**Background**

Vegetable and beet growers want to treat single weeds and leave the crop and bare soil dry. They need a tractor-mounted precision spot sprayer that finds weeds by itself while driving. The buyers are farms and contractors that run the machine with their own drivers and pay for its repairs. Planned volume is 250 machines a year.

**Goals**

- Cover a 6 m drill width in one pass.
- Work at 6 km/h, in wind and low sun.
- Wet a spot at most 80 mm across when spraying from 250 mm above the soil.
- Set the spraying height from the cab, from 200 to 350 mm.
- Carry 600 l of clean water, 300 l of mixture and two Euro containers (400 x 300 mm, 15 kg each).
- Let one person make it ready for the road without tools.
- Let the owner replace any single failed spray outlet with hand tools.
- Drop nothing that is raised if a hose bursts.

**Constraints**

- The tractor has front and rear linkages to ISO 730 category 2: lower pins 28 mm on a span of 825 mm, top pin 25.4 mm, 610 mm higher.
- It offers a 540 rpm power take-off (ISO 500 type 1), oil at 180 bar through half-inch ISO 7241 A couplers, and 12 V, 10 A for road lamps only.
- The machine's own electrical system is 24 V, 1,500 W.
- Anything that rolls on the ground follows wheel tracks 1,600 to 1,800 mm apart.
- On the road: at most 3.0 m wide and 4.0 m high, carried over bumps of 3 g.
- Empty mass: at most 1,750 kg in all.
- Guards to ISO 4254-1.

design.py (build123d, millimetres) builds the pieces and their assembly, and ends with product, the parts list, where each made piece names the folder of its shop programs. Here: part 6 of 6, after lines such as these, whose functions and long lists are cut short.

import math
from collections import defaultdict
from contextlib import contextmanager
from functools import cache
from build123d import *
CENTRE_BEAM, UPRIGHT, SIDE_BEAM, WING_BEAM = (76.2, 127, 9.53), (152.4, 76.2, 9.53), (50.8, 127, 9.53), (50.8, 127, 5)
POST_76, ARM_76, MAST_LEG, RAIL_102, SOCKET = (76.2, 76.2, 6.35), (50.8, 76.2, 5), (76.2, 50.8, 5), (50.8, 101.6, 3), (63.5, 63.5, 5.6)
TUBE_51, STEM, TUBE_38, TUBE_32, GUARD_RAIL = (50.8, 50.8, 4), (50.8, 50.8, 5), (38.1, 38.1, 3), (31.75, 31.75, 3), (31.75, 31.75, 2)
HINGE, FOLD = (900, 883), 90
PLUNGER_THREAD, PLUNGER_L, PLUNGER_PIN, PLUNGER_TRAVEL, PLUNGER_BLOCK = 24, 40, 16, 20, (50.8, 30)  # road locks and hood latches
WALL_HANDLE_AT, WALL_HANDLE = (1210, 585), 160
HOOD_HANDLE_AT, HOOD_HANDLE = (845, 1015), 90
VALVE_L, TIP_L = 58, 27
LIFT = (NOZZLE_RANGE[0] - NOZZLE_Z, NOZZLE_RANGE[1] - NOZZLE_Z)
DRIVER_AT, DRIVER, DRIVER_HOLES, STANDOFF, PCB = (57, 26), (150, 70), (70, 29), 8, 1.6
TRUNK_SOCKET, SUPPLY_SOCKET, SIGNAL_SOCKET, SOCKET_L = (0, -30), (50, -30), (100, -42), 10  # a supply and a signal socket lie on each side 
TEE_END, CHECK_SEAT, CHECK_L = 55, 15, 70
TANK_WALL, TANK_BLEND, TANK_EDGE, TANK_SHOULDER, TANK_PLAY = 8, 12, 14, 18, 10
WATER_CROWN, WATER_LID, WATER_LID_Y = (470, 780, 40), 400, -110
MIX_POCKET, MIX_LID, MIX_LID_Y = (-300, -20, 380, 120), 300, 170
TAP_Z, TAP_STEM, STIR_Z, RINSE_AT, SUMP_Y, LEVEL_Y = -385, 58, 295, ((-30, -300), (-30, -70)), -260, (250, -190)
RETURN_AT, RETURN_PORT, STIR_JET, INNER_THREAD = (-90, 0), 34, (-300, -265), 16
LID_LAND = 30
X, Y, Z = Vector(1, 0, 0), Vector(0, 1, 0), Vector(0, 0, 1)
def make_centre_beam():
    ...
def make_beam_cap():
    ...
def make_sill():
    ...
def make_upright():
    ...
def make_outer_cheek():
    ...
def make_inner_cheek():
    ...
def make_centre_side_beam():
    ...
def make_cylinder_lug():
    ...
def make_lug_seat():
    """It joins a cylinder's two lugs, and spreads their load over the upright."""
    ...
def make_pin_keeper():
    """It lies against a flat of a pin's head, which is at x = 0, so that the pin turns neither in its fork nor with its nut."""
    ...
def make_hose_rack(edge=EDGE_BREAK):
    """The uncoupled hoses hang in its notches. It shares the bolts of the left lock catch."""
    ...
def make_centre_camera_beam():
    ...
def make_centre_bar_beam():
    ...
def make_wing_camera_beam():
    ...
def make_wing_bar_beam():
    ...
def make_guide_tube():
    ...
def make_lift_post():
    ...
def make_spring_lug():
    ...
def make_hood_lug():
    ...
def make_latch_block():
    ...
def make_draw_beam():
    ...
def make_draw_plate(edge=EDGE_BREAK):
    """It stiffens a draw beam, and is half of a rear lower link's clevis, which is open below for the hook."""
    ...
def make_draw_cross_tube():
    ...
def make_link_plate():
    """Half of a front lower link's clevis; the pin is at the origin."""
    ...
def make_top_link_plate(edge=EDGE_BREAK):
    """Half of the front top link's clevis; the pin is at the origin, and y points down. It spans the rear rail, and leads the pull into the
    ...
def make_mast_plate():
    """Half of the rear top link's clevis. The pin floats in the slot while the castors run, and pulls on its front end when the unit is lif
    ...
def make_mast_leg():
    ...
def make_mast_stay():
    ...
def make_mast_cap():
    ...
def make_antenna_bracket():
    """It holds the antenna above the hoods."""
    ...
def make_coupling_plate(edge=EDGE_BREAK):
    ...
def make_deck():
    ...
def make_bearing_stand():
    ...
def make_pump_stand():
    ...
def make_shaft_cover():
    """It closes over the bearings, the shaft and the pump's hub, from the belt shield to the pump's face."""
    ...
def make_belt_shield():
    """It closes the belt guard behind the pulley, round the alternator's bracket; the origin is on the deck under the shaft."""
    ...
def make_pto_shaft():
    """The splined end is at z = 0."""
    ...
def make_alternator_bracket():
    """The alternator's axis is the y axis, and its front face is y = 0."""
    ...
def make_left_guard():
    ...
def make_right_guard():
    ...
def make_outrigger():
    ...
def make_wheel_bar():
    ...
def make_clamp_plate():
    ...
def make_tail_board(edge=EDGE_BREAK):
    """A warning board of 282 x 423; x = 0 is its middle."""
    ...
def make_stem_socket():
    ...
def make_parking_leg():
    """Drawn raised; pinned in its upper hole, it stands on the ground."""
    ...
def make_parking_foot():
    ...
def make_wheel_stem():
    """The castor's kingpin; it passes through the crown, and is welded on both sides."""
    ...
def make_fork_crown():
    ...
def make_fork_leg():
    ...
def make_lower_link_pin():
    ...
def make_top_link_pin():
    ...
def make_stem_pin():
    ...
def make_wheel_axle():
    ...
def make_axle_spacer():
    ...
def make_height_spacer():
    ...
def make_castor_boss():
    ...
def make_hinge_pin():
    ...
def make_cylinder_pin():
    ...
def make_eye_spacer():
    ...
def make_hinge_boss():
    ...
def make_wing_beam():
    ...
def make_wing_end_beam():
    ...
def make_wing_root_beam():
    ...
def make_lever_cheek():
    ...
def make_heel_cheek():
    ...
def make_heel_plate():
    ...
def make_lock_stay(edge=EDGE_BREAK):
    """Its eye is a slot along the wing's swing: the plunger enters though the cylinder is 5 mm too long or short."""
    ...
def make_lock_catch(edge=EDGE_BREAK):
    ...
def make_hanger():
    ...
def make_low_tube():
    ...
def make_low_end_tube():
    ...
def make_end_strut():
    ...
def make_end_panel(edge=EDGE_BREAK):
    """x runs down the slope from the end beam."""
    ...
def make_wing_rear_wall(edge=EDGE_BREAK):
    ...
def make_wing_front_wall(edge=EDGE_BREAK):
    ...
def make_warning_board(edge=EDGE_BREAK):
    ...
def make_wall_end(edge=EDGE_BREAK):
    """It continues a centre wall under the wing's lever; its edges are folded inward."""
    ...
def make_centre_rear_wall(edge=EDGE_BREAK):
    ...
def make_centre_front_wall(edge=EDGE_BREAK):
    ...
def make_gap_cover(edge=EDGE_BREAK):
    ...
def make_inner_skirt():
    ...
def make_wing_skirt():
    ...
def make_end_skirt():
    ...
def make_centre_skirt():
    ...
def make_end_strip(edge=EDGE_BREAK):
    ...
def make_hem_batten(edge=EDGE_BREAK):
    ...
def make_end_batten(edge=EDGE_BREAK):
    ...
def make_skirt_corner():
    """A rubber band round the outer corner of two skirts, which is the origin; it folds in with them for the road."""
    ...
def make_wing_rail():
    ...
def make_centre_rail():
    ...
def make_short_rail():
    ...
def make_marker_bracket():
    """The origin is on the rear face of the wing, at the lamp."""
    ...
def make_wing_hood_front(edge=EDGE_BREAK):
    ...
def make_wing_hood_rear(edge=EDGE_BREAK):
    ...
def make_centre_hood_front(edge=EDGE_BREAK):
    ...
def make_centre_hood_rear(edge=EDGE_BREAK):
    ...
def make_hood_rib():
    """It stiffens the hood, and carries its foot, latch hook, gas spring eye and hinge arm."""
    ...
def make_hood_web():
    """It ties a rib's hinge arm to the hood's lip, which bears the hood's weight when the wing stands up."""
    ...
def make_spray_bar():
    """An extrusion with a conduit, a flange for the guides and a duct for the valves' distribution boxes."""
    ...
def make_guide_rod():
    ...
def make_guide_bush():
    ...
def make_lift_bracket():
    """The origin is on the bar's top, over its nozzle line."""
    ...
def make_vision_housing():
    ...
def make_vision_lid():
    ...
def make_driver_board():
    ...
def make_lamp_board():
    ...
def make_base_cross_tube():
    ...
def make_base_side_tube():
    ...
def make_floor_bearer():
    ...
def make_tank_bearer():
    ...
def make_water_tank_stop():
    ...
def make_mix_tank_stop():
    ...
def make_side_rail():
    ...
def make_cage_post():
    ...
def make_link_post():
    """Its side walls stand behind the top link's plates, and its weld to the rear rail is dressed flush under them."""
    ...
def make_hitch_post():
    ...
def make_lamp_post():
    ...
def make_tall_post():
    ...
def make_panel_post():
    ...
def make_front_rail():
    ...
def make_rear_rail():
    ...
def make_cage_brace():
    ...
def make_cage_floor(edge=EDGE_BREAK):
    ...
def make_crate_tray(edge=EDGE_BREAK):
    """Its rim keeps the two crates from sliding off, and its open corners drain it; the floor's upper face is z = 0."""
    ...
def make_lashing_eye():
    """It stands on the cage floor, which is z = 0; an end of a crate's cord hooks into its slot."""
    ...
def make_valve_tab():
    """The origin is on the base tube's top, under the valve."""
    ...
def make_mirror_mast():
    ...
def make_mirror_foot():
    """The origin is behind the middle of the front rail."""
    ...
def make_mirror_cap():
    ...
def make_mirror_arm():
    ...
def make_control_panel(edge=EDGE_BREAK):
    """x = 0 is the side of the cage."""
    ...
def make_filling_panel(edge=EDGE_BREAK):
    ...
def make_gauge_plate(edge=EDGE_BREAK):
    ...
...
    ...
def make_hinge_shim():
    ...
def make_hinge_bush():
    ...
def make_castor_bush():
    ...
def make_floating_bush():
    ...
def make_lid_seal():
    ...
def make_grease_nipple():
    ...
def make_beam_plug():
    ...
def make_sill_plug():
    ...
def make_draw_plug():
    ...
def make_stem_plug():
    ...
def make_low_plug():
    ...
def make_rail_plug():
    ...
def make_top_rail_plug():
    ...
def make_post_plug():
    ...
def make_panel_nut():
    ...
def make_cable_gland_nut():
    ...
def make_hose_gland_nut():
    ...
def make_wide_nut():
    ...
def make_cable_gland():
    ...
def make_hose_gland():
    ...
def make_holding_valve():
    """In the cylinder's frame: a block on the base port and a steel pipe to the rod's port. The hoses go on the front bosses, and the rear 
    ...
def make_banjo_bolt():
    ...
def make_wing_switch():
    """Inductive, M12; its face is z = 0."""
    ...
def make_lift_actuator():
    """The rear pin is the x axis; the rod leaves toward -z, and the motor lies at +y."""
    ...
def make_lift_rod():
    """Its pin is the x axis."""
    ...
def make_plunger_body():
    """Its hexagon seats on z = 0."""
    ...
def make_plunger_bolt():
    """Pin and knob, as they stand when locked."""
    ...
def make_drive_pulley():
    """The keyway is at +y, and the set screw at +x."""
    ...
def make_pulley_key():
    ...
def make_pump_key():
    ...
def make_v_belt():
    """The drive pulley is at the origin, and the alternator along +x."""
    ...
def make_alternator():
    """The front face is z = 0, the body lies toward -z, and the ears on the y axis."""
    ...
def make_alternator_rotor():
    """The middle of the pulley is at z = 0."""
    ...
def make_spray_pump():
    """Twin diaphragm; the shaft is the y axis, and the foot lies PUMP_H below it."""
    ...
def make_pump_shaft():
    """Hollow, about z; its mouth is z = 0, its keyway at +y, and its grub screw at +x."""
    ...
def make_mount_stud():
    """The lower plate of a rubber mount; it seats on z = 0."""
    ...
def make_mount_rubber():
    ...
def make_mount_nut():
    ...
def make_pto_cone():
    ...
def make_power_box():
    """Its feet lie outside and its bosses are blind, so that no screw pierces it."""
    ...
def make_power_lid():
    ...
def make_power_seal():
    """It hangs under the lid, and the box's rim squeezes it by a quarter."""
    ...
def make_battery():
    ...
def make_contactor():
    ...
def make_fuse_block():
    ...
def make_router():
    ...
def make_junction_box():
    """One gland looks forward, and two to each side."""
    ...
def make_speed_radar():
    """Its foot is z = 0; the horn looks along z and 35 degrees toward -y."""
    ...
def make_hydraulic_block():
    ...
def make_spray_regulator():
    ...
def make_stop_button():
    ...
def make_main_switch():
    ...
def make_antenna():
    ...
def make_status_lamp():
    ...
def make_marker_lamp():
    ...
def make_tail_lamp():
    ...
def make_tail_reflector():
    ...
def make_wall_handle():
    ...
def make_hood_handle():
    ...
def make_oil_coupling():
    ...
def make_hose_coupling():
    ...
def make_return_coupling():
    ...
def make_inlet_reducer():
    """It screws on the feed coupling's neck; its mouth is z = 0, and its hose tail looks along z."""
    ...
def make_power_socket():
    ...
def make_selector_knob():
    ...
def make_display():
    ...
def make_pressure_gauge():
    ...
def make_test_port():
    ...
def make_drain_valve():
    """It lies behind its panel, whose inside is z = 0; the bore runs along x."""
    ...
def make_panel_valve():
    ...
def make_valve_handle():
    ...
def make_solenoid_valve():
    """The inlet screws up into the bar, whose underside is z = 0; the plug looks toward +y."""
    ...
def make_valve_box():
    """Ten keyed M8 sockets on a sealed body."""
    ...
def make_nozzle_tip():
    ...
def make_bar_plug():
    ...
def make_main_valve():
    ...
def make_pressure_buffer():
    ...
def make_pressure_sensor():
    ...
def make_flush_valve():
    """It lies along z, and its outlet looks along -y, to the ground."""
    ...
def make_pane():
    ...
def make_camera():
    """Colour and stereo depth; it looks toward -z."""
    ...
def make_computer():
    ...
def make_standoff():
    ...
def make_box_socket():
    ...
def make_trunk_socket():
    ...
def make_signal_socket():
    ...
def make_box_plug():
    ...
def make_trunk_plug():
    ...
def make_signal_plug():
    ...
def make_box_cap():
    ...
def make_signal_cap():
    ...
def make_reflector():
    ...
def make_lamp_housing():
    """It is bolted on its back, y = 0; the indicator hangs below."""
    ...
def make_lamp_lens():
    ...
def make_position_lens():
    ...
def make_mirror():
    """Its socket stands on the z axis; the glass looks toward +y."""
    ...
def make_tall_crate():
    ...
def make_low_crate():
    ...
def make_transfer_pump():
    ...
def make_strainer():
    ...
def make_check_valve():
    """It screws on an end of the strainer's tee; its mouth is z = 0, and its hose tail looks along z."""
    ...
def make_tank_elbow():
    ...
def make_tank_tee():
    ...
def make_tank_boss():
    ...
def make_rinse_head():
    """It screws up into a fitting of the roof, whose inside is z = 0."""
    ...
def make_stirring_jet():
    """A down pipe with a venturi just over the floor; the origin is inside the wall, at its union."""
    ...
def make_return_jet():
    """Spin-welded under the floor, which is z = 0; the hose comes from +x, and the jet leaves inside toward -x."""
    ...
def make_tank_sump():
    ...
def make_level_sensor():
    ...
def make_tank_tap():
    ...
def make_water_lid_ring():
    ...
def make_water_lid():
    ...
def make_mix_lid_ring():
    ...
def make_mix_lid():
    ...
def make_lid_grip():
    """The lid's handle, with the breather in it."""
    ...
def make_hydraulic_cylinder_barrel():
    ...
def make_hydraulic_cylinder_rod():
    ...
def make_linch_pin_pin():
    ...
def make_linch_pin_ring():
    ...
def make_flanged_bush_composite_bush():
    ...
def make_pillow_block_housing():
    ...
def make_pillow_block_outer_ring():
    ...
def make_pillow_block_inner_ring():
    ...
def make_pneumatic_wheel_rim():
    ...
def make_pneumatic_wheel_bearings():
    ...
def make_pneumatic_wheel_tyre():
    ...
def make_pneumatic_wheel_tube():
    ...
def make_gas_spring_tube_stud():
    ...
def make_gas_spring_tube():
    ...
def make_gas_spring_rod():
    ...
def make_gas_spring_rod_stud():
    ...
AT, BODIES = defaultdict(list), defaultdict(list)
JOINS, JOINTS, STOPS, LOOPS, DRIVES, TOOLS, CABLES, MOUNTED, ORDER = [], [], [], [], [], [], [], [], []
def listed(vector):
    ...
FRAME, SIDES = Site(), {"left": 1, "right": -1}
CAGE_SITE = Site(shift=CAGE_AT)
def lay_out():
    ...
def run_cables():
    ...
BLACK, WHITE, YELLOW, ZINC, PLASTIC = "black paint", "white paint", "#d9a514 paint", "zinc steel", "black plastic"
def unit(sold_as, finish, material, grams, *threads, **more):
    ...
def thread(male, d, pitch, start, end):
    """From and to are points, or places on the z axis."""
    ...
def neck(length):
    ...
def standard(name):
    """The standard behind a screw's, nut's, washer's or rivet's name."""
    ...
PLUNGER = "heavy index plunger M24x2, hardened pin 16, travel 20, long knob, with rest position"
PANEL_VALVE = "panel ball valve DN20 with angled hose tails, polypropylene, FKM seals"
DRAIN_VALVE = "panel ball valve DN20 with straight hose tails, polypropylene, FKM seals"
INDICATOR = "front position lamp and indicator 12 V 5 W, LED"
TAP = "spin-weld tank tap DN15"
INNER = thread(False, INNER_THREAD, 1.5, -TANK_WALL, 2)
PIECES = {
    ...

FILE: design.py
    "Plunger body": unit(PLUNGER, "blackened steel", "stainless steel", 120, thread(True, PLUNGER_THREAD, 2, 0, 1 - PLUNGER_L)),
    "Plunger bolt": unit(PLUNGER, "black", "hardened stainless steel, with a PA6 knob", 170),
    "Hinge bush": unit("flanged plain bush 35 x 39 x 26, bronze", "bronze", "phosphor bronze", 62),
    "Floating bush": unit("plain bush 35 x 39 x 26, bronze", "bronze", "phosphor bronze", 52),
    "Castor bush": unit("flanged plain bush 45 x 50 x 30, bronze", "bronze", "phosphor bronze", 115),
    "Hinge shim": unit("shim ring 35 x 45 x 1, steel, DIN 988", "bright steel", "steel", 5),
    "Stem washer": unit("large washer ISO7093 M20, 60 x 4, zinc steel", ZINC, "mild steel", 78),
    "Skirt washer": unit("large or penny washer M4, 16 x 1.2, zinc steel", ZINC, "mild steel", 1.76),
    "Lacing button": unit("tarpaulin lacing button 24 for 6 mm shock cord", PLASTIC, "PA6", 3),

    **{name: unit(f"bow handle, {pitch} between its two M6 holes", finish, material, grams, *[thread(False, 6, 1, (s * pitch / 2, 0, 0), (s * pitch / 2, 0, 12)) for s in (-1, 1)])
       for name, pitch, finish, material, grams in (("Wall handle", WALL_HANDLE, "aluminium", "aluminium", 115), ("Hood handle", HOOD_HANDLE, "black paint", "aluminium", 56))},
    "Hood bush": unit("flanged composite bush 12 x 14 x 9, flange 20", "tin-plated steel", "mild steel strip with sintered bronze and PTFE lining", 3.96),
    "Lid seal": unit("O-ring 260 x 3, EPDM", "black rubber", "rubber EPDM", 7),
    "Grease nipple": unit("grease nipple DIN 71412 A M6x1", ZINC, "steel", 3, thread(True, 6, 1, 0, -5)),
    "Lift screw": unit("shoulder screw 10 x 20, M8, ISO 7379, stainless", "stainless steel", "stainless steel", 27, thread(True, 8, 1.25, 0, -13)),
    "Hood pivot screw": unit("zinc-flake shoulder screw ISO 7379, 12 x 20, M10, class 12.9", ZINC, "alloy steel 12.9", 42, thread(True, 10, 1.5, 0, -16)),
    "Stop washer": unit("large washer M10, ISO 7093, stainless", "stainless steel", "stainless steel", 12),
    "Solenoid valve": unit("solenoid valve 2/2, closed at rest, 24 V 2 W, 1.2 mm orifice, 5 ms, with O-ring and plug", PLASTIC, "PPS and stainless steel", 62, thread(True, 10, 1, 0, 9), thread(True, 12, 1, -VALVE_L, -VALVE_L - 8)),
    "Valve box": unit("passive distribution box 24 V 6 A, ten M8 sockets, loop-through, IP67", PLASTIC, "PBT-GF30", 160),
    "Nozzle tip": unit("even spray tip 14 degrees, 0.2 l/min at 3 bar, with strainer, seal and cap", "#e07818 plastic", "acetal (POM)", 6, thread(False, 12, 1, 0, -9)),
    "Bar plug": unit("taper screw plug DIN 906 M20x1.5, stainless, with thread sealant", "stainless steel", "stainless steel", 16, thread(True, 20, 1.5, 0, -8)),
    "Main valve": unit("solenoid valve 2/2, closed at rest, 24 V 8 W, 7 mm orifice, with O-ring", PLASTIC, "PP and stainless steel", 260, thread(True, 12, 1.5, 0, -10)),
    "Pressure buffer": unit("diaphragm accumulator 0.15 l, 10 bar, with O-ring", "stainless steel", "stainless steel", 320, thread(True, 12, 1.5, 0, -10)),
    "Pressure sensor": unit("pressure sensor 0 to 10 bar, 24 V, 4 to 20 mA, with O-ring", "stainless steel", "stainless steel", 70, thread(True, 12, 1.5, 0, -10)),
    "Flush valve": unit("solenoid valve 2/2, closed at rest, 24 V 4 W, 4 mm orifice, angled outlet, with O-ring and plug", PLASTIC, "PP and stainless steel", 95, thread(True, 12, 1.5, 0, -10)),
    "Pane": unit("toughened glass 96 x 65 x 3", "clear", "glass", 46),
    "Camera": unit("colour and stereo depth camera, global shutter, strobe output, USB 5 V 3 W", "aluminium", "aluminium", 90),
    "Computer": unit("image processing module with heat spreader, 24 V 20 W, with Ethernet, USB and a 5 V serial port (UART)", "blackened steel", "aluminium", 190),
    "Standoff": unit("hexagon standoff M3 x 8, male and female", "brass", "brass", 2, thread(True, 3, 0.5, 0, -5), thread(False, 3, 0.5, STANDOFF, STANDOFF - 6)),
    "Box socket": unit("hybrid panel socket M23 for power and Ethernet, 12 poles, 20 A, with flange seal, keyed, IP67", "chrome", "brass", 40, thread(True, 20, 1.5, 0, -SOCKET_L), thread(True, 23, 1, 5, 16)),
    "Trunk socket": unit("circular panel socket, shell size 21, 41 poles, 7.5 A, with flange seal, keyed, IP67", "chrome", "aluminium", 55, thread(True, 32, 1.5, 0, -SOCKET_L), thread(True, 33, 1.5, 5, 16)),
    "Signal socket": unit("panel socket M12, 12 poles, 1.5 A, with flange seal, keyed, IP67", "chrome", "brass", 22, thread(True, 20, 1.5, 0, -SOCKET_L), thread(True, 12, 1, 5, 16)),
    "Trunk plug": unit("circular angled plug, shell size 21, 41 poles, keyed, IP67", "chrome", "aluminium", 95, thread(False, 33, 1.5, 5, 16)),
    "Signal plug": unit("angled plug M12, 12 poles, keyed, IP67", PLASTIC, "PA6", 18, thread(False, 12, 1, 5, 16)),
    "Box cap": unit("screw cap for a socket M23, IP67", PLASTIC, "PA6", 4, thread(False, 23, 1, 5, 16)),
    "Signal cap": unit("screw cap for a socket M12, IP67", PLASTIC, "PA6", 2, thread(False, 12, 1, 5, 16)),
    "Box plug": unit("circular angled plug M23, keyed, IP67", "chrome", "zinc", 90, thread(False, 23, 1, 5, 16)),
    "Reflector": unit("self-adhesive amber reflector 120 x 110", "#d8b040 plastic", "acrylic", 55),
    "Status lamp": unit("LED dome lamp 24 V 3 W, M22 stud", "#d5d9e2 plastic", "PC", 190, neck(14)),
    "Marker lamp": unit("LED end outline lamp 12 V 1 W, M22 stud", "grey plastic", "PC", 90, neck(14)),
    "Lamp housing": unit(INDICATOR, PLASTIC, "ABS", 260, thread(False, 10, 1.5, (0, 0, 0), (0, -20, 0))),
    "Lamp lens": unit(INDICATOR, "#ff9020 plastic", "PC", 90),
    "Position lens": unit(INDICATOR, "#d5d9e2 plastic", "PC", 12),
    "Tail lamp": unit("LED tail, stop and indicator lamp 12 V 6 W, 122 mm, M22 stud, IP67", "red plastic", "PC", 240, neck(14)),
    "Tail reflector": unit("self-adhesive red reflector 80 mm", "red plastic", "acrylic", 22),
    "Mirror": unit("convex mirror 320 x 180 with clamp", PLASTIC, "PP and glass", 750),
    "Tall crate": unit("Euro container 400 x 300 x 320 with lid", "#8f9aa8 plastic", "PP", 1900),
    "Low crate": unit("Euro container 400 x 300 x 170 with lid", "#8f9aa8 plastic", "PP", 1300),
    "Transfer pump": unit("self-priming pump 24 V 300 W, 45 l/min, with 2 bar bypass and outlet manifold", BLACK, "PP and steel", 4800),
    "Strainer": unit("suction strainer 50 mesh with inlet tee, opened from above", PLASTIC, "PP", 520,
                     *[thread(True, 26, 1.5, (s * (TEE_END - CHECK_SEAT), -75, 145), (s * TEE_END, -75, 145)) for s in (-1, 1)]),
    "Check valve": unit("spring check valve DN20, opens at 0.03 bar, with hose tail and FKM seals", PLASTIC, "PP", 70, thread(False, 26, 1.5, 0, CHECK_SEAT)),
    "Panel valve": unit(PANEL_VALVE, PLASTIC, "PP", 160, thread(True, 22, 1.5, 0, 12)),
    "Panel valve handle": unit(PANEL_VALVE, "red plastic", "PP", 25),
    "Drain valve": unit(DRAIN_VALVE, PLASTIC, "PP", 130, thread(True, 22, 1.5, 0, 12)),
    "Drain valve handle": unit(DRAIN_VALVE, "red plastic", "PP", 25),
    "Selector knob": unit("selector switch 22 mm, 24 V 3 A, IP67", "#d8dce0 plastic", "PA6", 60, neck(20)),
    "Display": unit("level display 24 V 3 W with a 30 A pump relay and a 2 A fuse for its other leads, IP67", "#2c5a9c plastic", "PC", 320, neck(20)),
    "Pressure gauge": unit("pressure gauge 100 mm, 0 to 4 bar, bulkhead back entry", "white plastic", "stainless steel", 420, neck(20)),
    "Test port": unit("bulkhead test coupling", "brass", "brass", 110, neck(20)),
    "Tank elbow": unit("spin-weld tank elbow, 19 mm hose, threaded inside", PLASTIC, "HDPE", 35, INNER),
    "Tank tee": unit("spin-weld tank tee, 19 mm hose, threaded inside", PLASTIC, "HDPE", 42, INNER),
    "Tank boss": unit("spin-weld tank boss with screw plug", PLASTIC, "HDPE", 28),
    "Return jet": unit("spin-weld agitator inlet, 25 mm hose, with non-return flap and 15 mm jet", PLASTIC, "HDPE", 95),
    "Rinse head": unit("rotating tank rinsing nozzle, 20 l/min at 2 bar", PLASTIC, "PP", 45, thread(True, INNER_THREAD, 1.5, 0, TANK_WALL)),
    "Stirring jet": unit("venturi agitator on a down pipe with union, 5 l/min at 2 bar, draws 5 to 1", PLASTIC, "PP", 160,
                         thread(True, INNER_THREAD, 1.5, (0, 0, 0), tuple(listed(wall_port(-Y, 0, STIR_Z)[1] * TANK_WALL)))),
    "Tank sump": unit("spin-weld sump with two hose tails", "#e6ecf0 plastic", "HDPE", 160),
    "Level sensor": unit("ultrasonic level sensor 24 V in a spin-weld boss", PLASTIC, "HDPE", 70),
    "Tank tap": unit(TAP, PLASTIC, "HDPE", 90),
    "Tap handle": unit(TAP, "red plastic", "PP", 25),
    "Lid grip": unit("tank breather with grip", "red plastic", "PP", 60, thread(True, 30, 2, 0, -4)),
    **{f"{tank} lid{part}": unit(f"screw-on tank lid {size} with ring and gasket", PLASTIC, "PP", grams, *threads)
       for tank, size in (("Water", WATER_LID), ("Mix", MIX_LID))
       for part, grams, threads in ((" ring", size, [thread(False, size - 2 * LID_LAND - 8, 6, 0, 14)]),
                                    ("", 1.2 * size, [thread(True, size - 2 * LID_LAND - 8, 6, 0, 14), thread(False, 30, 2, 16, 20)]))},
    **{f"{name} plug": unit(f"ribbed tube plug {size[0]} x {size[1]}, wall {size[2]}", PLASTIC, "LDPE", round(size[0] * size[1] / 180))
       for name, size in (("Beam", WING_BEAM), ("Sill", POST_76), ("Draw", ARM_76), ("Stem", STEM), ("Low", TUBE_32), ("Rail", GUARD_RAIL), ("Top rail", RAIL_102), ("Post", TUBE_51))},
}


def copies(name, piece):
    return [at * piece for at in AT[name]]


if __name__ == "__main__":
    belt_drive = lay_out()
    run_cables()
    assembly = Compound(children=[
        *copies("Centre beam", make_centre_beam()),  # Centre beam
        *copies("Beam cap", make_beam_cap()),  # Beam cap
        *copies("Inner cheek", make_inner_cheek()),  # Inner cheek
        *copies("Outer cheek", make_outer_cheek()),  # Outer cheek
        *copies("Upright", make_upright()),  # Upright
        *copies("Outrigger", make_outrigger()),  # Outrigger
        *copies("Stem socket", make_stem_socket()),  # Stem socket
        *copies("Sill", make_sill()),  # Sill
        *copies("Centre side beam", make_centre_side_beam()),  # Centre side beam
        *copies("Centre camera beam", make_centre_camera_beam()),  # Centre camera beam
        *copies("Centre bar beam", make_centre_bar_beam()),  # Centre bar beam
        *copies("Guide tube", make_guide_tube()),  # Guide tube
        *copies("Lift post", make_lift_post()),  # Lift post
        *copies("Spring lug", make_spring_lug()),  # Spring lug
        *copies("Hood lug", make_hood_lug()),  # Hood lug
        *copies("Latch block", make_latch_block()),  # Latch block
        *copies("Cylinder lug", make_cylinder_lug()),  # Cylinder lug
        *copies("Draw beam", make_draw_beam()),  # Draw beam
        *copies("Link plate", make_link_plate()),  # Link plate
        *copies("Draw cross tube", make_draw_cross_tube()),  # Draw cross tube
        *copies("Deck", make_deck()),  # Deck
        *copies("Bearing stand", make_bearing_stand()),  # Bearing stand
        *copies("Belt shield", make_belt_shield()),  # Belt shield
        *copies("Pump stand", make_pump_stand()),  # Pump stand
        *copies("Mast leg", make_mast_leg()),  # Mast leg
        *copies("Mast stay", make_mast_stay()),  # Mast stay
        *copies("Mast cap", make_mast_cap()),  # Mast cap
        *copies("Mast plate", make_mast_plate()),  # Mast plate
        *copies("Coupling plate", make_coupling_plate()),  # Coupling plate
        *copies("Draw plug", make_draw_plug()),  # Draw plug
        *copies("Lower link pin", make_lower_link_pin()),  # Lower link pin
        *copies("Top link pin", make_top_link_pin()),  # Top link pin
        *copies("Sill plug", make_sill_plug()),  # Sill plug
        *copies("Fold cylinder", make_hydraulic_cylinder_barrel()),  # Fold cylinder
        *copies("Fold rod", make_hydraulic_cylinder_rod()),  # Fold rod
        *copies("Eye spacer", make_eye_spacer()),  # Eye spacer
        *copies("Cylinder pin", make_cylinder_pin()),  # Cylinder pin
        *copies("Wing beam", make_wing_beam()),  # Wing beam
        *copies("Lever cheek", make_lever_cheek()),  # Lever cheek
        *copies("Hinge boss", make_hinge_boss()),  # Hinge boss
        *copies("Wing end beam", make_wing_end_beam()),  # Wing end beam
        *copies("Heel cheek", make_heel_cheek()),  # Heel cheek
        *copies("Heel plate", make_heel_plate()),  # Heel plate
        *copies("Wing root beam", make_wing_root_beam()),  # Wing root beam
        *copies("Wing camera beam", make_wing_camera_beam()),  # Wing camera beam
        *copies("Wing bar beam", make_wing_bar_beam()),  # Wing bar beam
        *copies("Hanger", make_hanger()),  # Hanger
        *copies("Low tube", make_low_tube()),  # Low tube
        *copies("Low end tube", make_low_end_tube()),  # Low end tube
        *copies("End strut", make_end_strut()),  # End strut
        *copies("Marker bracket", make_marker_bracket()),  # Marker bracket
        *copies("Rivet nut", make_rivet_nut()),  # Rivet nut
        *copies("Hinge bush", make_hinge_bush()),  # Hinge bush
        *copies("Grease nipple", make_grease_nipple()),  # Grease nipple
        *copies("Beam plug", make_beam_plug()),  # Beam plug
        *copies("Low plug", make_low_plug()),  # Low plug
        *copies("Floating bush", make_floating_bush()),  # Floating bush
        *copies("Hinge pin", make_hinge_pin()),  # Hinge pin
        *copies("Wing switch", make_wing_switch()),  # Wing switch
        *copies("Lock stay", make_lock_stay()),  # Lock stay
        *copies("Lock catch", make_lock_catch()),  # Lock catch
        *copies("Lock block", make_latch_block()),  # Lock block
        *copies("Plunger body", make_plunger_body()),  # Plunger body
        *copies("Plunger bolt", make_plunger_bolt()),  # Plunger bolt
        *copies("Centre front wall", make_centre_front_wall()),  # Centre front wall
        *copies("Hose gland", make_hose_gland()),  # Hose gland
        *copies("Hose gland nut", make_hose_gland_nut()),  # Hose gland nut
        *copies("Cable gland", make_cable_gland()),  # Cable gland
        *copies("Cable gland nut", make_cable_gland_nut()),  # Cable gland nut
        *copies("Centre skirt", make_centre_skirt()),  # Centre skirt
        *copies("Centre rail", make_centre_rail()),  # Centre rail
        *copies("Rail plug", make_rail_plug()),  # Rail plug
        *copies("Centre rear wall", make_centre_rear_wall()),  # Centre rear wall
        *copies("Gap cover", make_gap_cover()),  # Gap cover
        *copies("Pillow block", make_pillow_block_housing()),  # Pillow block
        *copies("Bearing outer ring", make_pillow_block_outer_ring()),  # Bearing outer ring
        *copies("Bearing inner ring", make_pillow_block_inner_ring()),  # Bearing inner ring
        *copies("Drive pulley", make_drive_pulley()),  # Drive pulley
        *copies("PTO shaft", make_pto_shaft()),  # PTO shaft
        *copies("Pulley key", make_pulley_key()),  # Pulley key
        *copies("Pump key", make_pump_key()),  # Pump key
        *copies("Set screw", make_set_screw()),  # Set screw
        *copies("Spray pump", make_spray_pump()),  # Spray pump
        *copies("Pump shaft", make_pump_shaft()),  # Pump shaft
        *copies("Alternator bracket", make_alternator_bracket()),  # Alternator bracket
        *copies("Alternator", make_alternator()),  # Alternator
        *copies("Alternator rotor", make_alternator_rotor()),  # Alternator rotor
        *copies("V-belt", make_v_belt()),  # V-belt
        *copies("Left guard", make_left_guard()),  # Left guard
        *copies("Right guard", make_right_guard()),  # Right guard
        *copies("PTO cone", make_pto_cone()),  # PTO cone
        *copies("Battery", make_battery()),  # Battery
        *copies("Power box", make_power_box()),  # Power box
        *copies("Router", make_router()),  # Router
        *copies("Contactor", make_contactor()),  # Contactor
        *copies("Fuse block", make_fuse_block()),  # Fuse block
        *copies("Power lid", make_power_lid()),  # Power lid
        *copies("Stop button", make_stop_button()),  # Stop button
        *copies("Panel nut", make_panel_nut()),  # Panel nut
        *copies("Antenna", make_antenna()),  # Antenna
        *copies("Main switch", make_main_switch()),  # Main switch
        *copies("Hydraulic block", make_hydraulic_block()),  # Hydraulic block
        *copies("Spray regulator", make_spray_regulator()),  # Spray regulator
        *copies("Oil coupling", make_oil_coupling()),  # Oil coupling
        *copies("Hose coupling", make_hose_coupling()),  # Hose coupling
        *copies("Power socket", make_power_socket()),  # Power socket
        *copies("Fork crown", make_fork_crown()),  # Fork crown
        *copies("Fork leg", make_fork_leg()),  # Fork leg
        *copies("Wheel stem", make_wheel_stem()),  # Wheel stem
        *copies("Stem plug", make_stem_plug()),  # Stem plug
        *copies("Stem pin", make_stem_pin()),  # Stem pin
        *copies("Wheel rim", make_pneumatic_wheel_rim()),  # Wheel rim
        *copies("Wheel tyre", make_pneumatic_wheel_tyre()),  # Wheel tyre
        *copies("Wheel tube", make_pneumatic_wheel_tube()),  # Wheel tube
        *copies("Wheel bearings", make_pneumatic_wheel_bearings()),  # Wheel bearings
        *copies("Axle spacer", make_axle_spacer()),  # Axle spacer
        *copies("Wheel axle", make_wheel_axle()),  # Wheel axle
        *copies("Guide bush", make_guide_bush()),  # Guide bush
        *copies("Spray bar", make_spray_bar()),  # Spray bar
        *copies("Bar plug", make_bar_plug()),  # Bar plug
        *copies("Solenoid valve", make_solenoid_valve()),  # Solenoid valve
        *copies("Nozzle tip", make_nozzle_tip()),  # Nozzle tip
        *copies("Valve box", make_valve_box()),  # Valve box
        *copies("Lift bracket", make_lift_bracket()),  # Lift bracket
        *copies("Guide rod", make_guide_rod()),  # Guide rod
        *copies("Stop washer", make_stop_washer()),  # Stop washer
        *copies("Lift actuator", make_lift_actuator()),  # Lift actuator
        *copies("Lift rod", make_lift_rod()),  # Lift rod
        *copies("Lift screw", make_lift_screw()),  # Lift screw
        *copies("Main valve", make_main_valve()),  # Main valve
        *copies("Pressure buffer", make_pressure_buffer()),  # Pressure buffer
        *copies("Pressure sensor", make_pressure_sensor()),  # Pressure sensor
        *copies("Vision housing", make_vision_housing()),  # Vision housing
        *copies("Lamp board", make_lamp_board()),  # Lamp board
        *copies("Pane", make_pane()),  # Pane
        *copies("Camera", make_camera()),  # Camera
        *copies("Computer", make_computer()),  # Computer
        *copies("Standoff", make_standoff()),  # Standoff
        *copies("Driver board", make_driver_board()),  # Driver board
        *copies("Lid seal", make_lid_seal()),  # Lid seal
        *copies("Vision lid", make_vision_lid()),  # Vision lid
        *copies("Box socket", make_box_socket()),  # Box socket
        *copies("Box plug", make_box_plug()),  # Box plug
        *copies("Centre hood rear", make_centre_hood_rear()),  # Centre hood rear
        *copies("Hood rib", make_hood_rib()),  # Hood rib
        *copies("Centre hood front", make_centre_hood_front()),  # Centre hood front
        *copies("Hood web", make_hood_web()),  # Hood web
        *copies("Hood bush", make_flanged_bush_composite_bush()),  # Hood bush
        *copies("Hood pivot screw", make_hood_pivot_screw()),  # Hood pivot screw
        *copies("Gas spring tube", make_gas_spring_tube()),  # Gas spring tube
        *copies("Gas spring rod", make_gas_spring_rod()),  # Gas spring rod
        *copies("Gas spring tube stud", make_gas_spring_tube_stud()),  # Gas spring tube stud
        *copies("Gas spring rod stud", make_gas_spring_rod_stud()),  # Gas spring rod stud
        *copies("Wing front wall", make_wing_front_wall()),  # Wing front wall
        *copies("Wing skirt", make_wing_skirt()),  # Wing skirt
        *copies("Wing rail", make_wing_rail()),  # Wing rail
        *copies("Hem batten", make_hem_batten()),  # Hem batten
        *copies("Wing rear wall", make_wing_rear_wall()),  # Wing rear wall
        *copies("End skirt", make_end_skirt()),  # End skirt
        *copies("End strip", make_end_strip()),  # End strip
        *copies("End batten", make_end_batten()),  # End batten
        *copies("Skirt corner", make_skirt_corner()),  # Skirt corner
        *copies("Warning board", make_warning_board()),  # Warning board
        *copies("Reflector", make_reflector()),  # Reflector
        *copies("End panel", make_end_panel()),  # End panel
        *copies("Status lamp", make_status_lamp()),  # Status lamp
        *copies("Marker lamp", make_marker_lamp()),  # Marker lamp
        *copies("Wing hood rear", make_wing_hood_rear()),  # Wing hood rear
        *copies("Wing hood front", make_wing_hood_front()),  # Wing hood front
        *copies("Base cross tube", make_base_cross_tube()),  # Base cross tube
        *copies("Base side tube", make_base_side_tube()),  # Base side tube
        *copies("Floor bearer", make_floor_bearer()),  # Floor bearer
        *copies("Cage floor", make_cage_floor()),  # Cage floor
        *copies("Crate tray", make_crate_tray()),  # Crate tray
        *copies("Lashing eye", make_lashing_eye()),  # Lashing eye
        *copies("Valve tab", make_valve_tab()),  # Valve tab
        *copies("Lamp post", make_lamp_post()),  # Lamp post
        *copies("Cage post", make_cage_post()),  # Cage post
        *copies("Link post", make_link_post()),  # Link post
        *copies("Hitch post", make_hitch_post()),  # Hitch post
        *copies("Tall post", make_tall_post()),  # Tall post
        *copies("Cage brace", make_cage_brace()),  # Cage brace
        *copies("Side rail", make_side_rail()),  # Side rail
        *copies("Panel post", make_panel_post()),  # Panel post
        *copies("Front rail", make_front_rail()),  # Front rail
        *copies("Rear rail", make_rear_rail()),  # Rear rail
        *copies("Mirror mast", make_mirror_mast()),  # Mirror mast
        *copies("Mirror cap", make_mirror_cap()),  # Mirror cap
        *copies("Mirror arm", make_mirror_arm()),  # Mirror arm
        *copies("Tank bearer", make_tank_bearer()),  # Tank bearer
        *copies("Water tank stop", make_water_tank_stop()),  # Water tank stop
        *copies("Mix tank stop", make_mix_tank_stop()),  # Mix tank stop
        *copies("Top link plate", make_top_link_plate()),  # Top link plate
        *copies("Top rail plug", make_top_rail_plug()),  # Top rail plug
        *copies("Post plug", make_post_plug()),  # Post plug
        *copies("Long rivet nut", make_long_rivet_nut()),  # Long rivet nut
        *copies("Transfer pump", make_transfer_pump()),  # Transfer pump
        *copies("Strainer", make_strainer()),  # Strainer
        *copies("Drain valve", make_drain_valve()),  # Drain valve
        *copies("Drain valve handle", make_valve_handle()),  # Drain valve handle
        *copies("Tall crate", make_tall_crate()),  # Tall crate
        *copies("Low crate", make_low_crate()),  # Low crate
        *copies("Lamp housing", make_lamp_housing()),  # Lamp housing
        *copies("Lamp lens", make_lamp_lens()),  # Lamp lens
        *copies("Control panel", make_control_panel()),  # Control panel
        *copies("Panel valve", make_panel_valve()),  # Panel valve
        *copies("Panel valve handle", make_valve_handle()),  # Panel valve handle
        *copies("Selector knob", make_selector_knob()),  # Selector knob
        *copies("Display", make_display()),  # Display
        *copies("Filling panel", make_filling_panel()),  # Filling panel
        *copies("Gauge plate", make_gauge_plate()),  # Gauge plate
        *copies("Pressure gauge", make_pressure_gauge()),  # Pressure gauge
        *copies("Test port", make_test_port()),  # Test port
        *copies("Water tank", make_water_tank()),  # Water tank
        *copies("Tank sump", make_tank_sump()),  # Tank sump
        *copies("Level sensor", make_level_sensor()),  # Level sensor
        *copies("Water lid ring", make_water_lid_ring()),  # Water lid ring
        *copies("Water lid", make_water_lid()),  # Water lid
        *copies("Lid grip", make_lid_grip()),  # Lid grip
        *copies("Tank tap", make_tank_tap()),  # Tank tap
        *copies("Tap handle", make_valve_handle()),  # Tap handle
        *copies("Mix tank", make_mix_tank()),  # Mix tank
        *copies("Tank elbow", make_tank_elbow()),  # Tank elbow
        *copies("Tank tee", make_tank_tee()),  # Tank tee
        *copies("Mix lid ring", make_mix_lid_ring()),  # Mix lid ring
        *copies("Mix lid", make_mix_lid()),  # Mix lid
        *copies("Mirror", make_mirror()),  # Mirror
        *copies("Lug seat", make_lug_seat()),  # Lug seat
        *copies("Pin keeper", make_pin_keeper()),  # Pin keeper
        *copies("Draw plate", make_draw_plate()),  # Draw plate
        *copies("Wheel bar", make_wheel_bar()),  # Wheel bar
        *copies("Antenna bracket", make_antenna_bracket()),  # Antenna bracket
        *copies("Parking foot", make_parking_foot()),  # Parking foot
        *copies("Parking leg", make_parking_leg()),  # Parking leg
        *copies("Linch pin", make_linch_pin_pin()),  # Linch pin
        *copies("Linch ring", make_linch_pin_ring()),  # Linch ring
        *copies("Holding valve", make_holding_valve()),  # Holding valve
        *copies("Banjo bolt", make_banjo_bolt()),  # Banjo bolt
        *copies("Hinge shim", make_hinge_shim()),  # Hinge shim
        *copies("Hose rack", make_hose_rack()),  # Hose rack
        *copies("Short rail", make_short_rail()),  # Short rail
        *copies("Wall end", make_wall_end()),  # Wall end
        *copies("Mount stud", make_mount_stud()),  # Mount stud
        *copies("Mount rubber", make_mount_rubber()),  # Mount rubber
        *copies("Mount nut", make_mount_nut()),  # Mount nut
        *copies("Shaft cover", make_shaft_cover()),  # Shaft cover
        *copies("Power seal", make_power_seal()),  # Power seal
        *copies("Light socket", make_power_socket()),  # Light socket
        *copies("Cab socket", make_power_socket()),  # Cab socket
        *copies("Return coupling", make_return_coupling()),  # Return coupling
        *copies("Wide nut", make_wide_nut()),  # Wide nut
        *copies("Inlet reducer", make_inlet_reducer()),  # Inlet reducer
        *copies("Speed radar", make_speed_radar()),  # Speed radar
        *copies("Junction box", make_junction_box()),  # Junction box
        *copies("Tail board", make_tail_board()),  # Tail board
        *copies("Tail lamp", make_tail_lamp()),  # Tail lamp
        *copies("Tail reflector", make_tail_reflector()),  # Tail reflector
        *copies("Clamp plate", make_clamp_plate()),  # Clamp plate
        *copies("Castor boss", make_castor_boss()),  # Castor boss
        *copies("Castor bush", make_castor_bush()),  # Castor bush
        *copies("Height spacer", make_height_spacer()),  # Height spacer
        *copies("Stem washer", make_stem_washer()),  # Stem washer
        *copies("Flush valve", make_flush_valve()),  # Flush valve
        *copies("Signal socket", make_signal_socket()),  # Signal socket
        *copies("Trunk socket", make_trunk_socket()),  # Trunk socket
        *copies("Trunk plug", make_trunk_plug()),  # Trunk plug
        *copies("Signal plug", make_signal_plug()),  # Signal plug
        *copies("Signal cap", make_signal_cap()),  # Signal cap
        *copies("Box cap", make_box_cap()),  # Box cap
        *copies("Hood handle", make_hood_handle()),  # Hood handle
        *copies("Inner skirt", make_inner_skirt()),  # Inner skirt
        *copies("Skirt washer", make_skirt_washer()),  # Skirt washer
        *copies("Lacing button", make_lacing_button()),  # Lacing button
        *copies("Wall handle", make_wall_handle()),  # Wall handle
        *copies("Mirror foot", make_mirror_foot()),  # Mirror foot
        *copies("Check valve", make_check_valve()),  # Check valve
        *copies("Position lens", make_position_lens()),  # Position lens
        *copies("Tank boss", make_tank_boss()),  # Tank boss
        *copies("Return jet", make_return_jet()),  # Return jet
        *copies("Stirring jet", make_stirring_jet()),  # Stirring jet
        *copies("Rinse head", make_rinse_head()),  # Rinse head
        *copies("Washer M20", washer(20)),  # Washer M20
        *copies("Lock nut M20", lock_nut(20)),  # Lock nut M20
        *copies("Nut M16", plain_nut(16)),  # Nut M16
        *copies("Bolt M16x60", hex_bolt(16, 60)),  # Bolt M16x60
        *copies("Washer M24", washer(24)),  # Washer M24
        *copies("Lock nut M24", lock_nut(24)),  # Lock nut M24
        *copies("Washer M8", washer(8)),  # Washer M8
        *copies("Bolt M8x20", hex_bolt(8, 20)),  # Bolt M8x20
        *copies("Screw M6x10", button_screw(10)),  # Screw M6x10
        *copies("Screw M6x12", button_screw(12)),  # Screw M6x12
        *copies("Washer M14", washer(14)),  # Washer M14
        *copies("Bolt M14x50", hex_bolt(14, 50)),  # Bolt M14x50
        *copies("Lock nut M14", lock_nut(14)),  # Lock nut M14
        *copies("Bolt M10x35", hex_bolt(10, 35)),  # Bolt M10x35
        *copies("Washer M10", washer(10)),  # Washer M10
        *copies("Lock nut M10", lock_nut(10)),  # Lock nut M10
        *copies("Bolt M8x16", hex_bolt(8, 16)),  # Bolt M8x16
        *copies("Tapping screw 4.2x9.5", tapping_screw(4.2, 9.5)),  # Tapping screw 4.2x9.5
        *copies("Cap screw M5x14", cap_screw(5, 14)),  # Cap screw M5x14
        *copies("Cap screw M6x50", cap_screw(6, 50)),  # Cap screw M6x50
        *copies("Cap screw M6x16", cap_screw(6, 16)),  # Cap screw M6x16
        *copies("Cap screw M10x25", cap_screw(10, 25)),  # Cap screw M10x25
        *copies("Cap screw M10x20", cap_screw(10, 20)),  # Cap screw M10x20
        *copies("Thin nut M8", thin_nut(8)),  # Thin nut M8
        *copies("Pan screw M3x6", pan_screw(6)),  # Pan screw M3x6
        *copies("Cap screw M3x8", cap_screw(3, 8)),  # Cap screw M3x8
        *copies("Cap screw M4x12", cap_screw(4, 12)),  # Cap screw M4x12
        *copies("Thin nut M10", thin_nut(10)),  # Thin nut M10
        *copies("Nut M6", plain_nut(6)),  # Nut M6
        *copies("Screw M6x16", button_screw(16)),  # Screw M6x16
        *copies("Screw M6x20", button_screw(20)),  # Screw M6x20
        *copies("Lock nut M6", lock_nut(6)),  # Lock nut M6
        *copies("Tapping screw 4.2x16", tapping_screw(4.2, 16)),  # Tapping screw 4.2x16
        *copies("Bolt M8x25", hex_bolt(8, 25)),  # Bolt M8x25
        *copies("Bolt M8x70", hex_bolt(8, 70)),  # Bolt M8x70
        *copies("Lock nut M8", lock_nut(8)),  # Lock nut M8
        *copies("Cap screw M5x10", cap_screw(5, 10)),  # Cap screw M5x10
        *copies("Bolt M12x120", hex_bolt(12, 120)),  # Bolt M12x120
        *copies("Washer M12", washer(12)),  # Washer M12
        *copies("Lock nut M12", lock_nut(12)),  # Lock nut M12
        *copies("Bolt M20x35", hex_bolt(20, 35)),  # Bolt M20x35
        *copies("Rivet 4x9.1", rivet(9.1)),  # Rivet 4x9.1
        *copies("Rivet 4x10.3", rivet(10.3)),  # Rivet 4x10.3
        *copies("Rivet 4x8.4", rivet(8.4)),  # Rivet 4x8.4
    ])

    product = {
        "name": "Tractor-mounted precision spot sprayer",
        "yearly": 250,
        "part_of": "tractor",
        "stands": False,
        "mounted": MOUNTED,
        "pieces": {name: standard(name) or PIECES[name] for name in AT},
        "bodies": dict(BODIES),
        "joins": JOINS,
        "joints": JOINTS,
        "stops": STOPS,
        "loops": LOOPS,
        "couples": [belt_drive],
        "drives": DRIVES,
        "tools": TOOLS,

        # Rails: the alternator gives 28 V, 70 A to the 24 V, 15 Ah battery (40 A fuse) and, through the main switch, to the fuse block (100 A). From there:
        #   24 V logic, 3 x 5 A: by each module's hybrid cable to its two computers, cameras (USB 5 V), lamp boards and driver boards; 2 A to the router, radar and cab terminal
        #   24 V switched, through the 80 A contactor: 3 x 10 A by the same cables to the driver boards' valve and lift outputs; 3 A to the hydraulic block's two shut-off valves;
        #     20 A by the power socket and 2 x 4 mm2 along the tractor to the front display, which switches the transfer pump (12.5 A, 2 x 2.5 mm2) and fuses its thin leads at 2 A
        #   12 V, 4 A from the tractor by the light socket: by the tail cable and junction box to the two tail lamps, and by spare cores to the front lamps and the end outline lamps
        # Each driver board has 26 low-side valve outputs (85 mA each), one for the main valve (0.35 A) and one for a flush valve (0.17 A), an H-bridge (3 A) for the lift, whose
        #   screw is its brake, and a switch for the two lamp boards, timed by the camera's strobe line. Its computer talks to it by a 5 V serial line.
        #   The 41-pole trunk to the bar's distribution boxes takes 36 cores: 26 valves, 4 commons, and pairs for main valve, flush valve and pressure sensor.
        #   The lift (three poles a lead) with its Hall pulses, each wing switch and each dome lamp has an M12 socket to itself.
        #   Level sensors and selector switches reach the front display. The antenna reaches the router, and so does the radar, whose pulses time the shots.
        # Four stop buttons lie in series with the contactor's coil: on both tail boards, at the front panel, and on the cab's terminal, which is left out.
        #   Any of them closes all spray valves, stops the lifts and the transfer pump, and shuts the oil off, so that the holding valves keep the wings where they are.
        # Liquid: mixture tank, mixture valve, check valve, strainer, transfer pump (45 l/min, 2 bar), feed hose, inlet reducer (0.3 bar), spray pump (40 l/min), regulator (3 bar),
        #   main valves, bars, valves, tips. All 156 tips together take 31 l/min; the rest returns by the jet in the tank's floor. With the water valve open in place of the
        #   mixture valve, the same way is flushed, and the rinsing valve washes and fills the tank. The flush valves are opened from the cab, and purge each bar downward at both ends.
        "cables": CABLES,
        "order": ORDER,
        "show": [
            {"move": {"pto": 720, **{f"{m} bar lift": LIFT[0] for m in ("centre", *SIDES)}, **{f"{s} wheel": 360 for s in SIDES}}, "seconds": 1.5, "steady": True},
            {"move": {**{f"{m} bar lift": LIFT[1] for m in ("centre", *SIDES)}, **{f"{s} castor": 30 for s in SIDES}}, "seconds": 1},
            {"move": {f"{s} fold": FOLD for s in SIDES}, "seconds": 2},
            {"move": {**{f"{s} fold": 0 for s in SIDES}, **{f"{m} bar lift": 0 for m in ("centre", *SIDES)}, **{f"{s} castor": 0 for s in SIDES}}, "seconds": 2},
        ],
        "carries": [{"on": ["Water tank-1"], "newtons": 5900}, {"on": ["Mix tank-1"], "newtons": 2950}],  # 600 and 300 litres
        "spec": {"grams": 1443000,
                 "volts": 24, "watts": 1500,
                 "loads": [{"in": "Water tank-1", "bar": 0.12}, {"in": "Mix tank-1", "bar": 0.11}, {"in": "Spray bar-1", "bar": 3}]},  # the tanks are vented, and bear only their head of liquid
    }
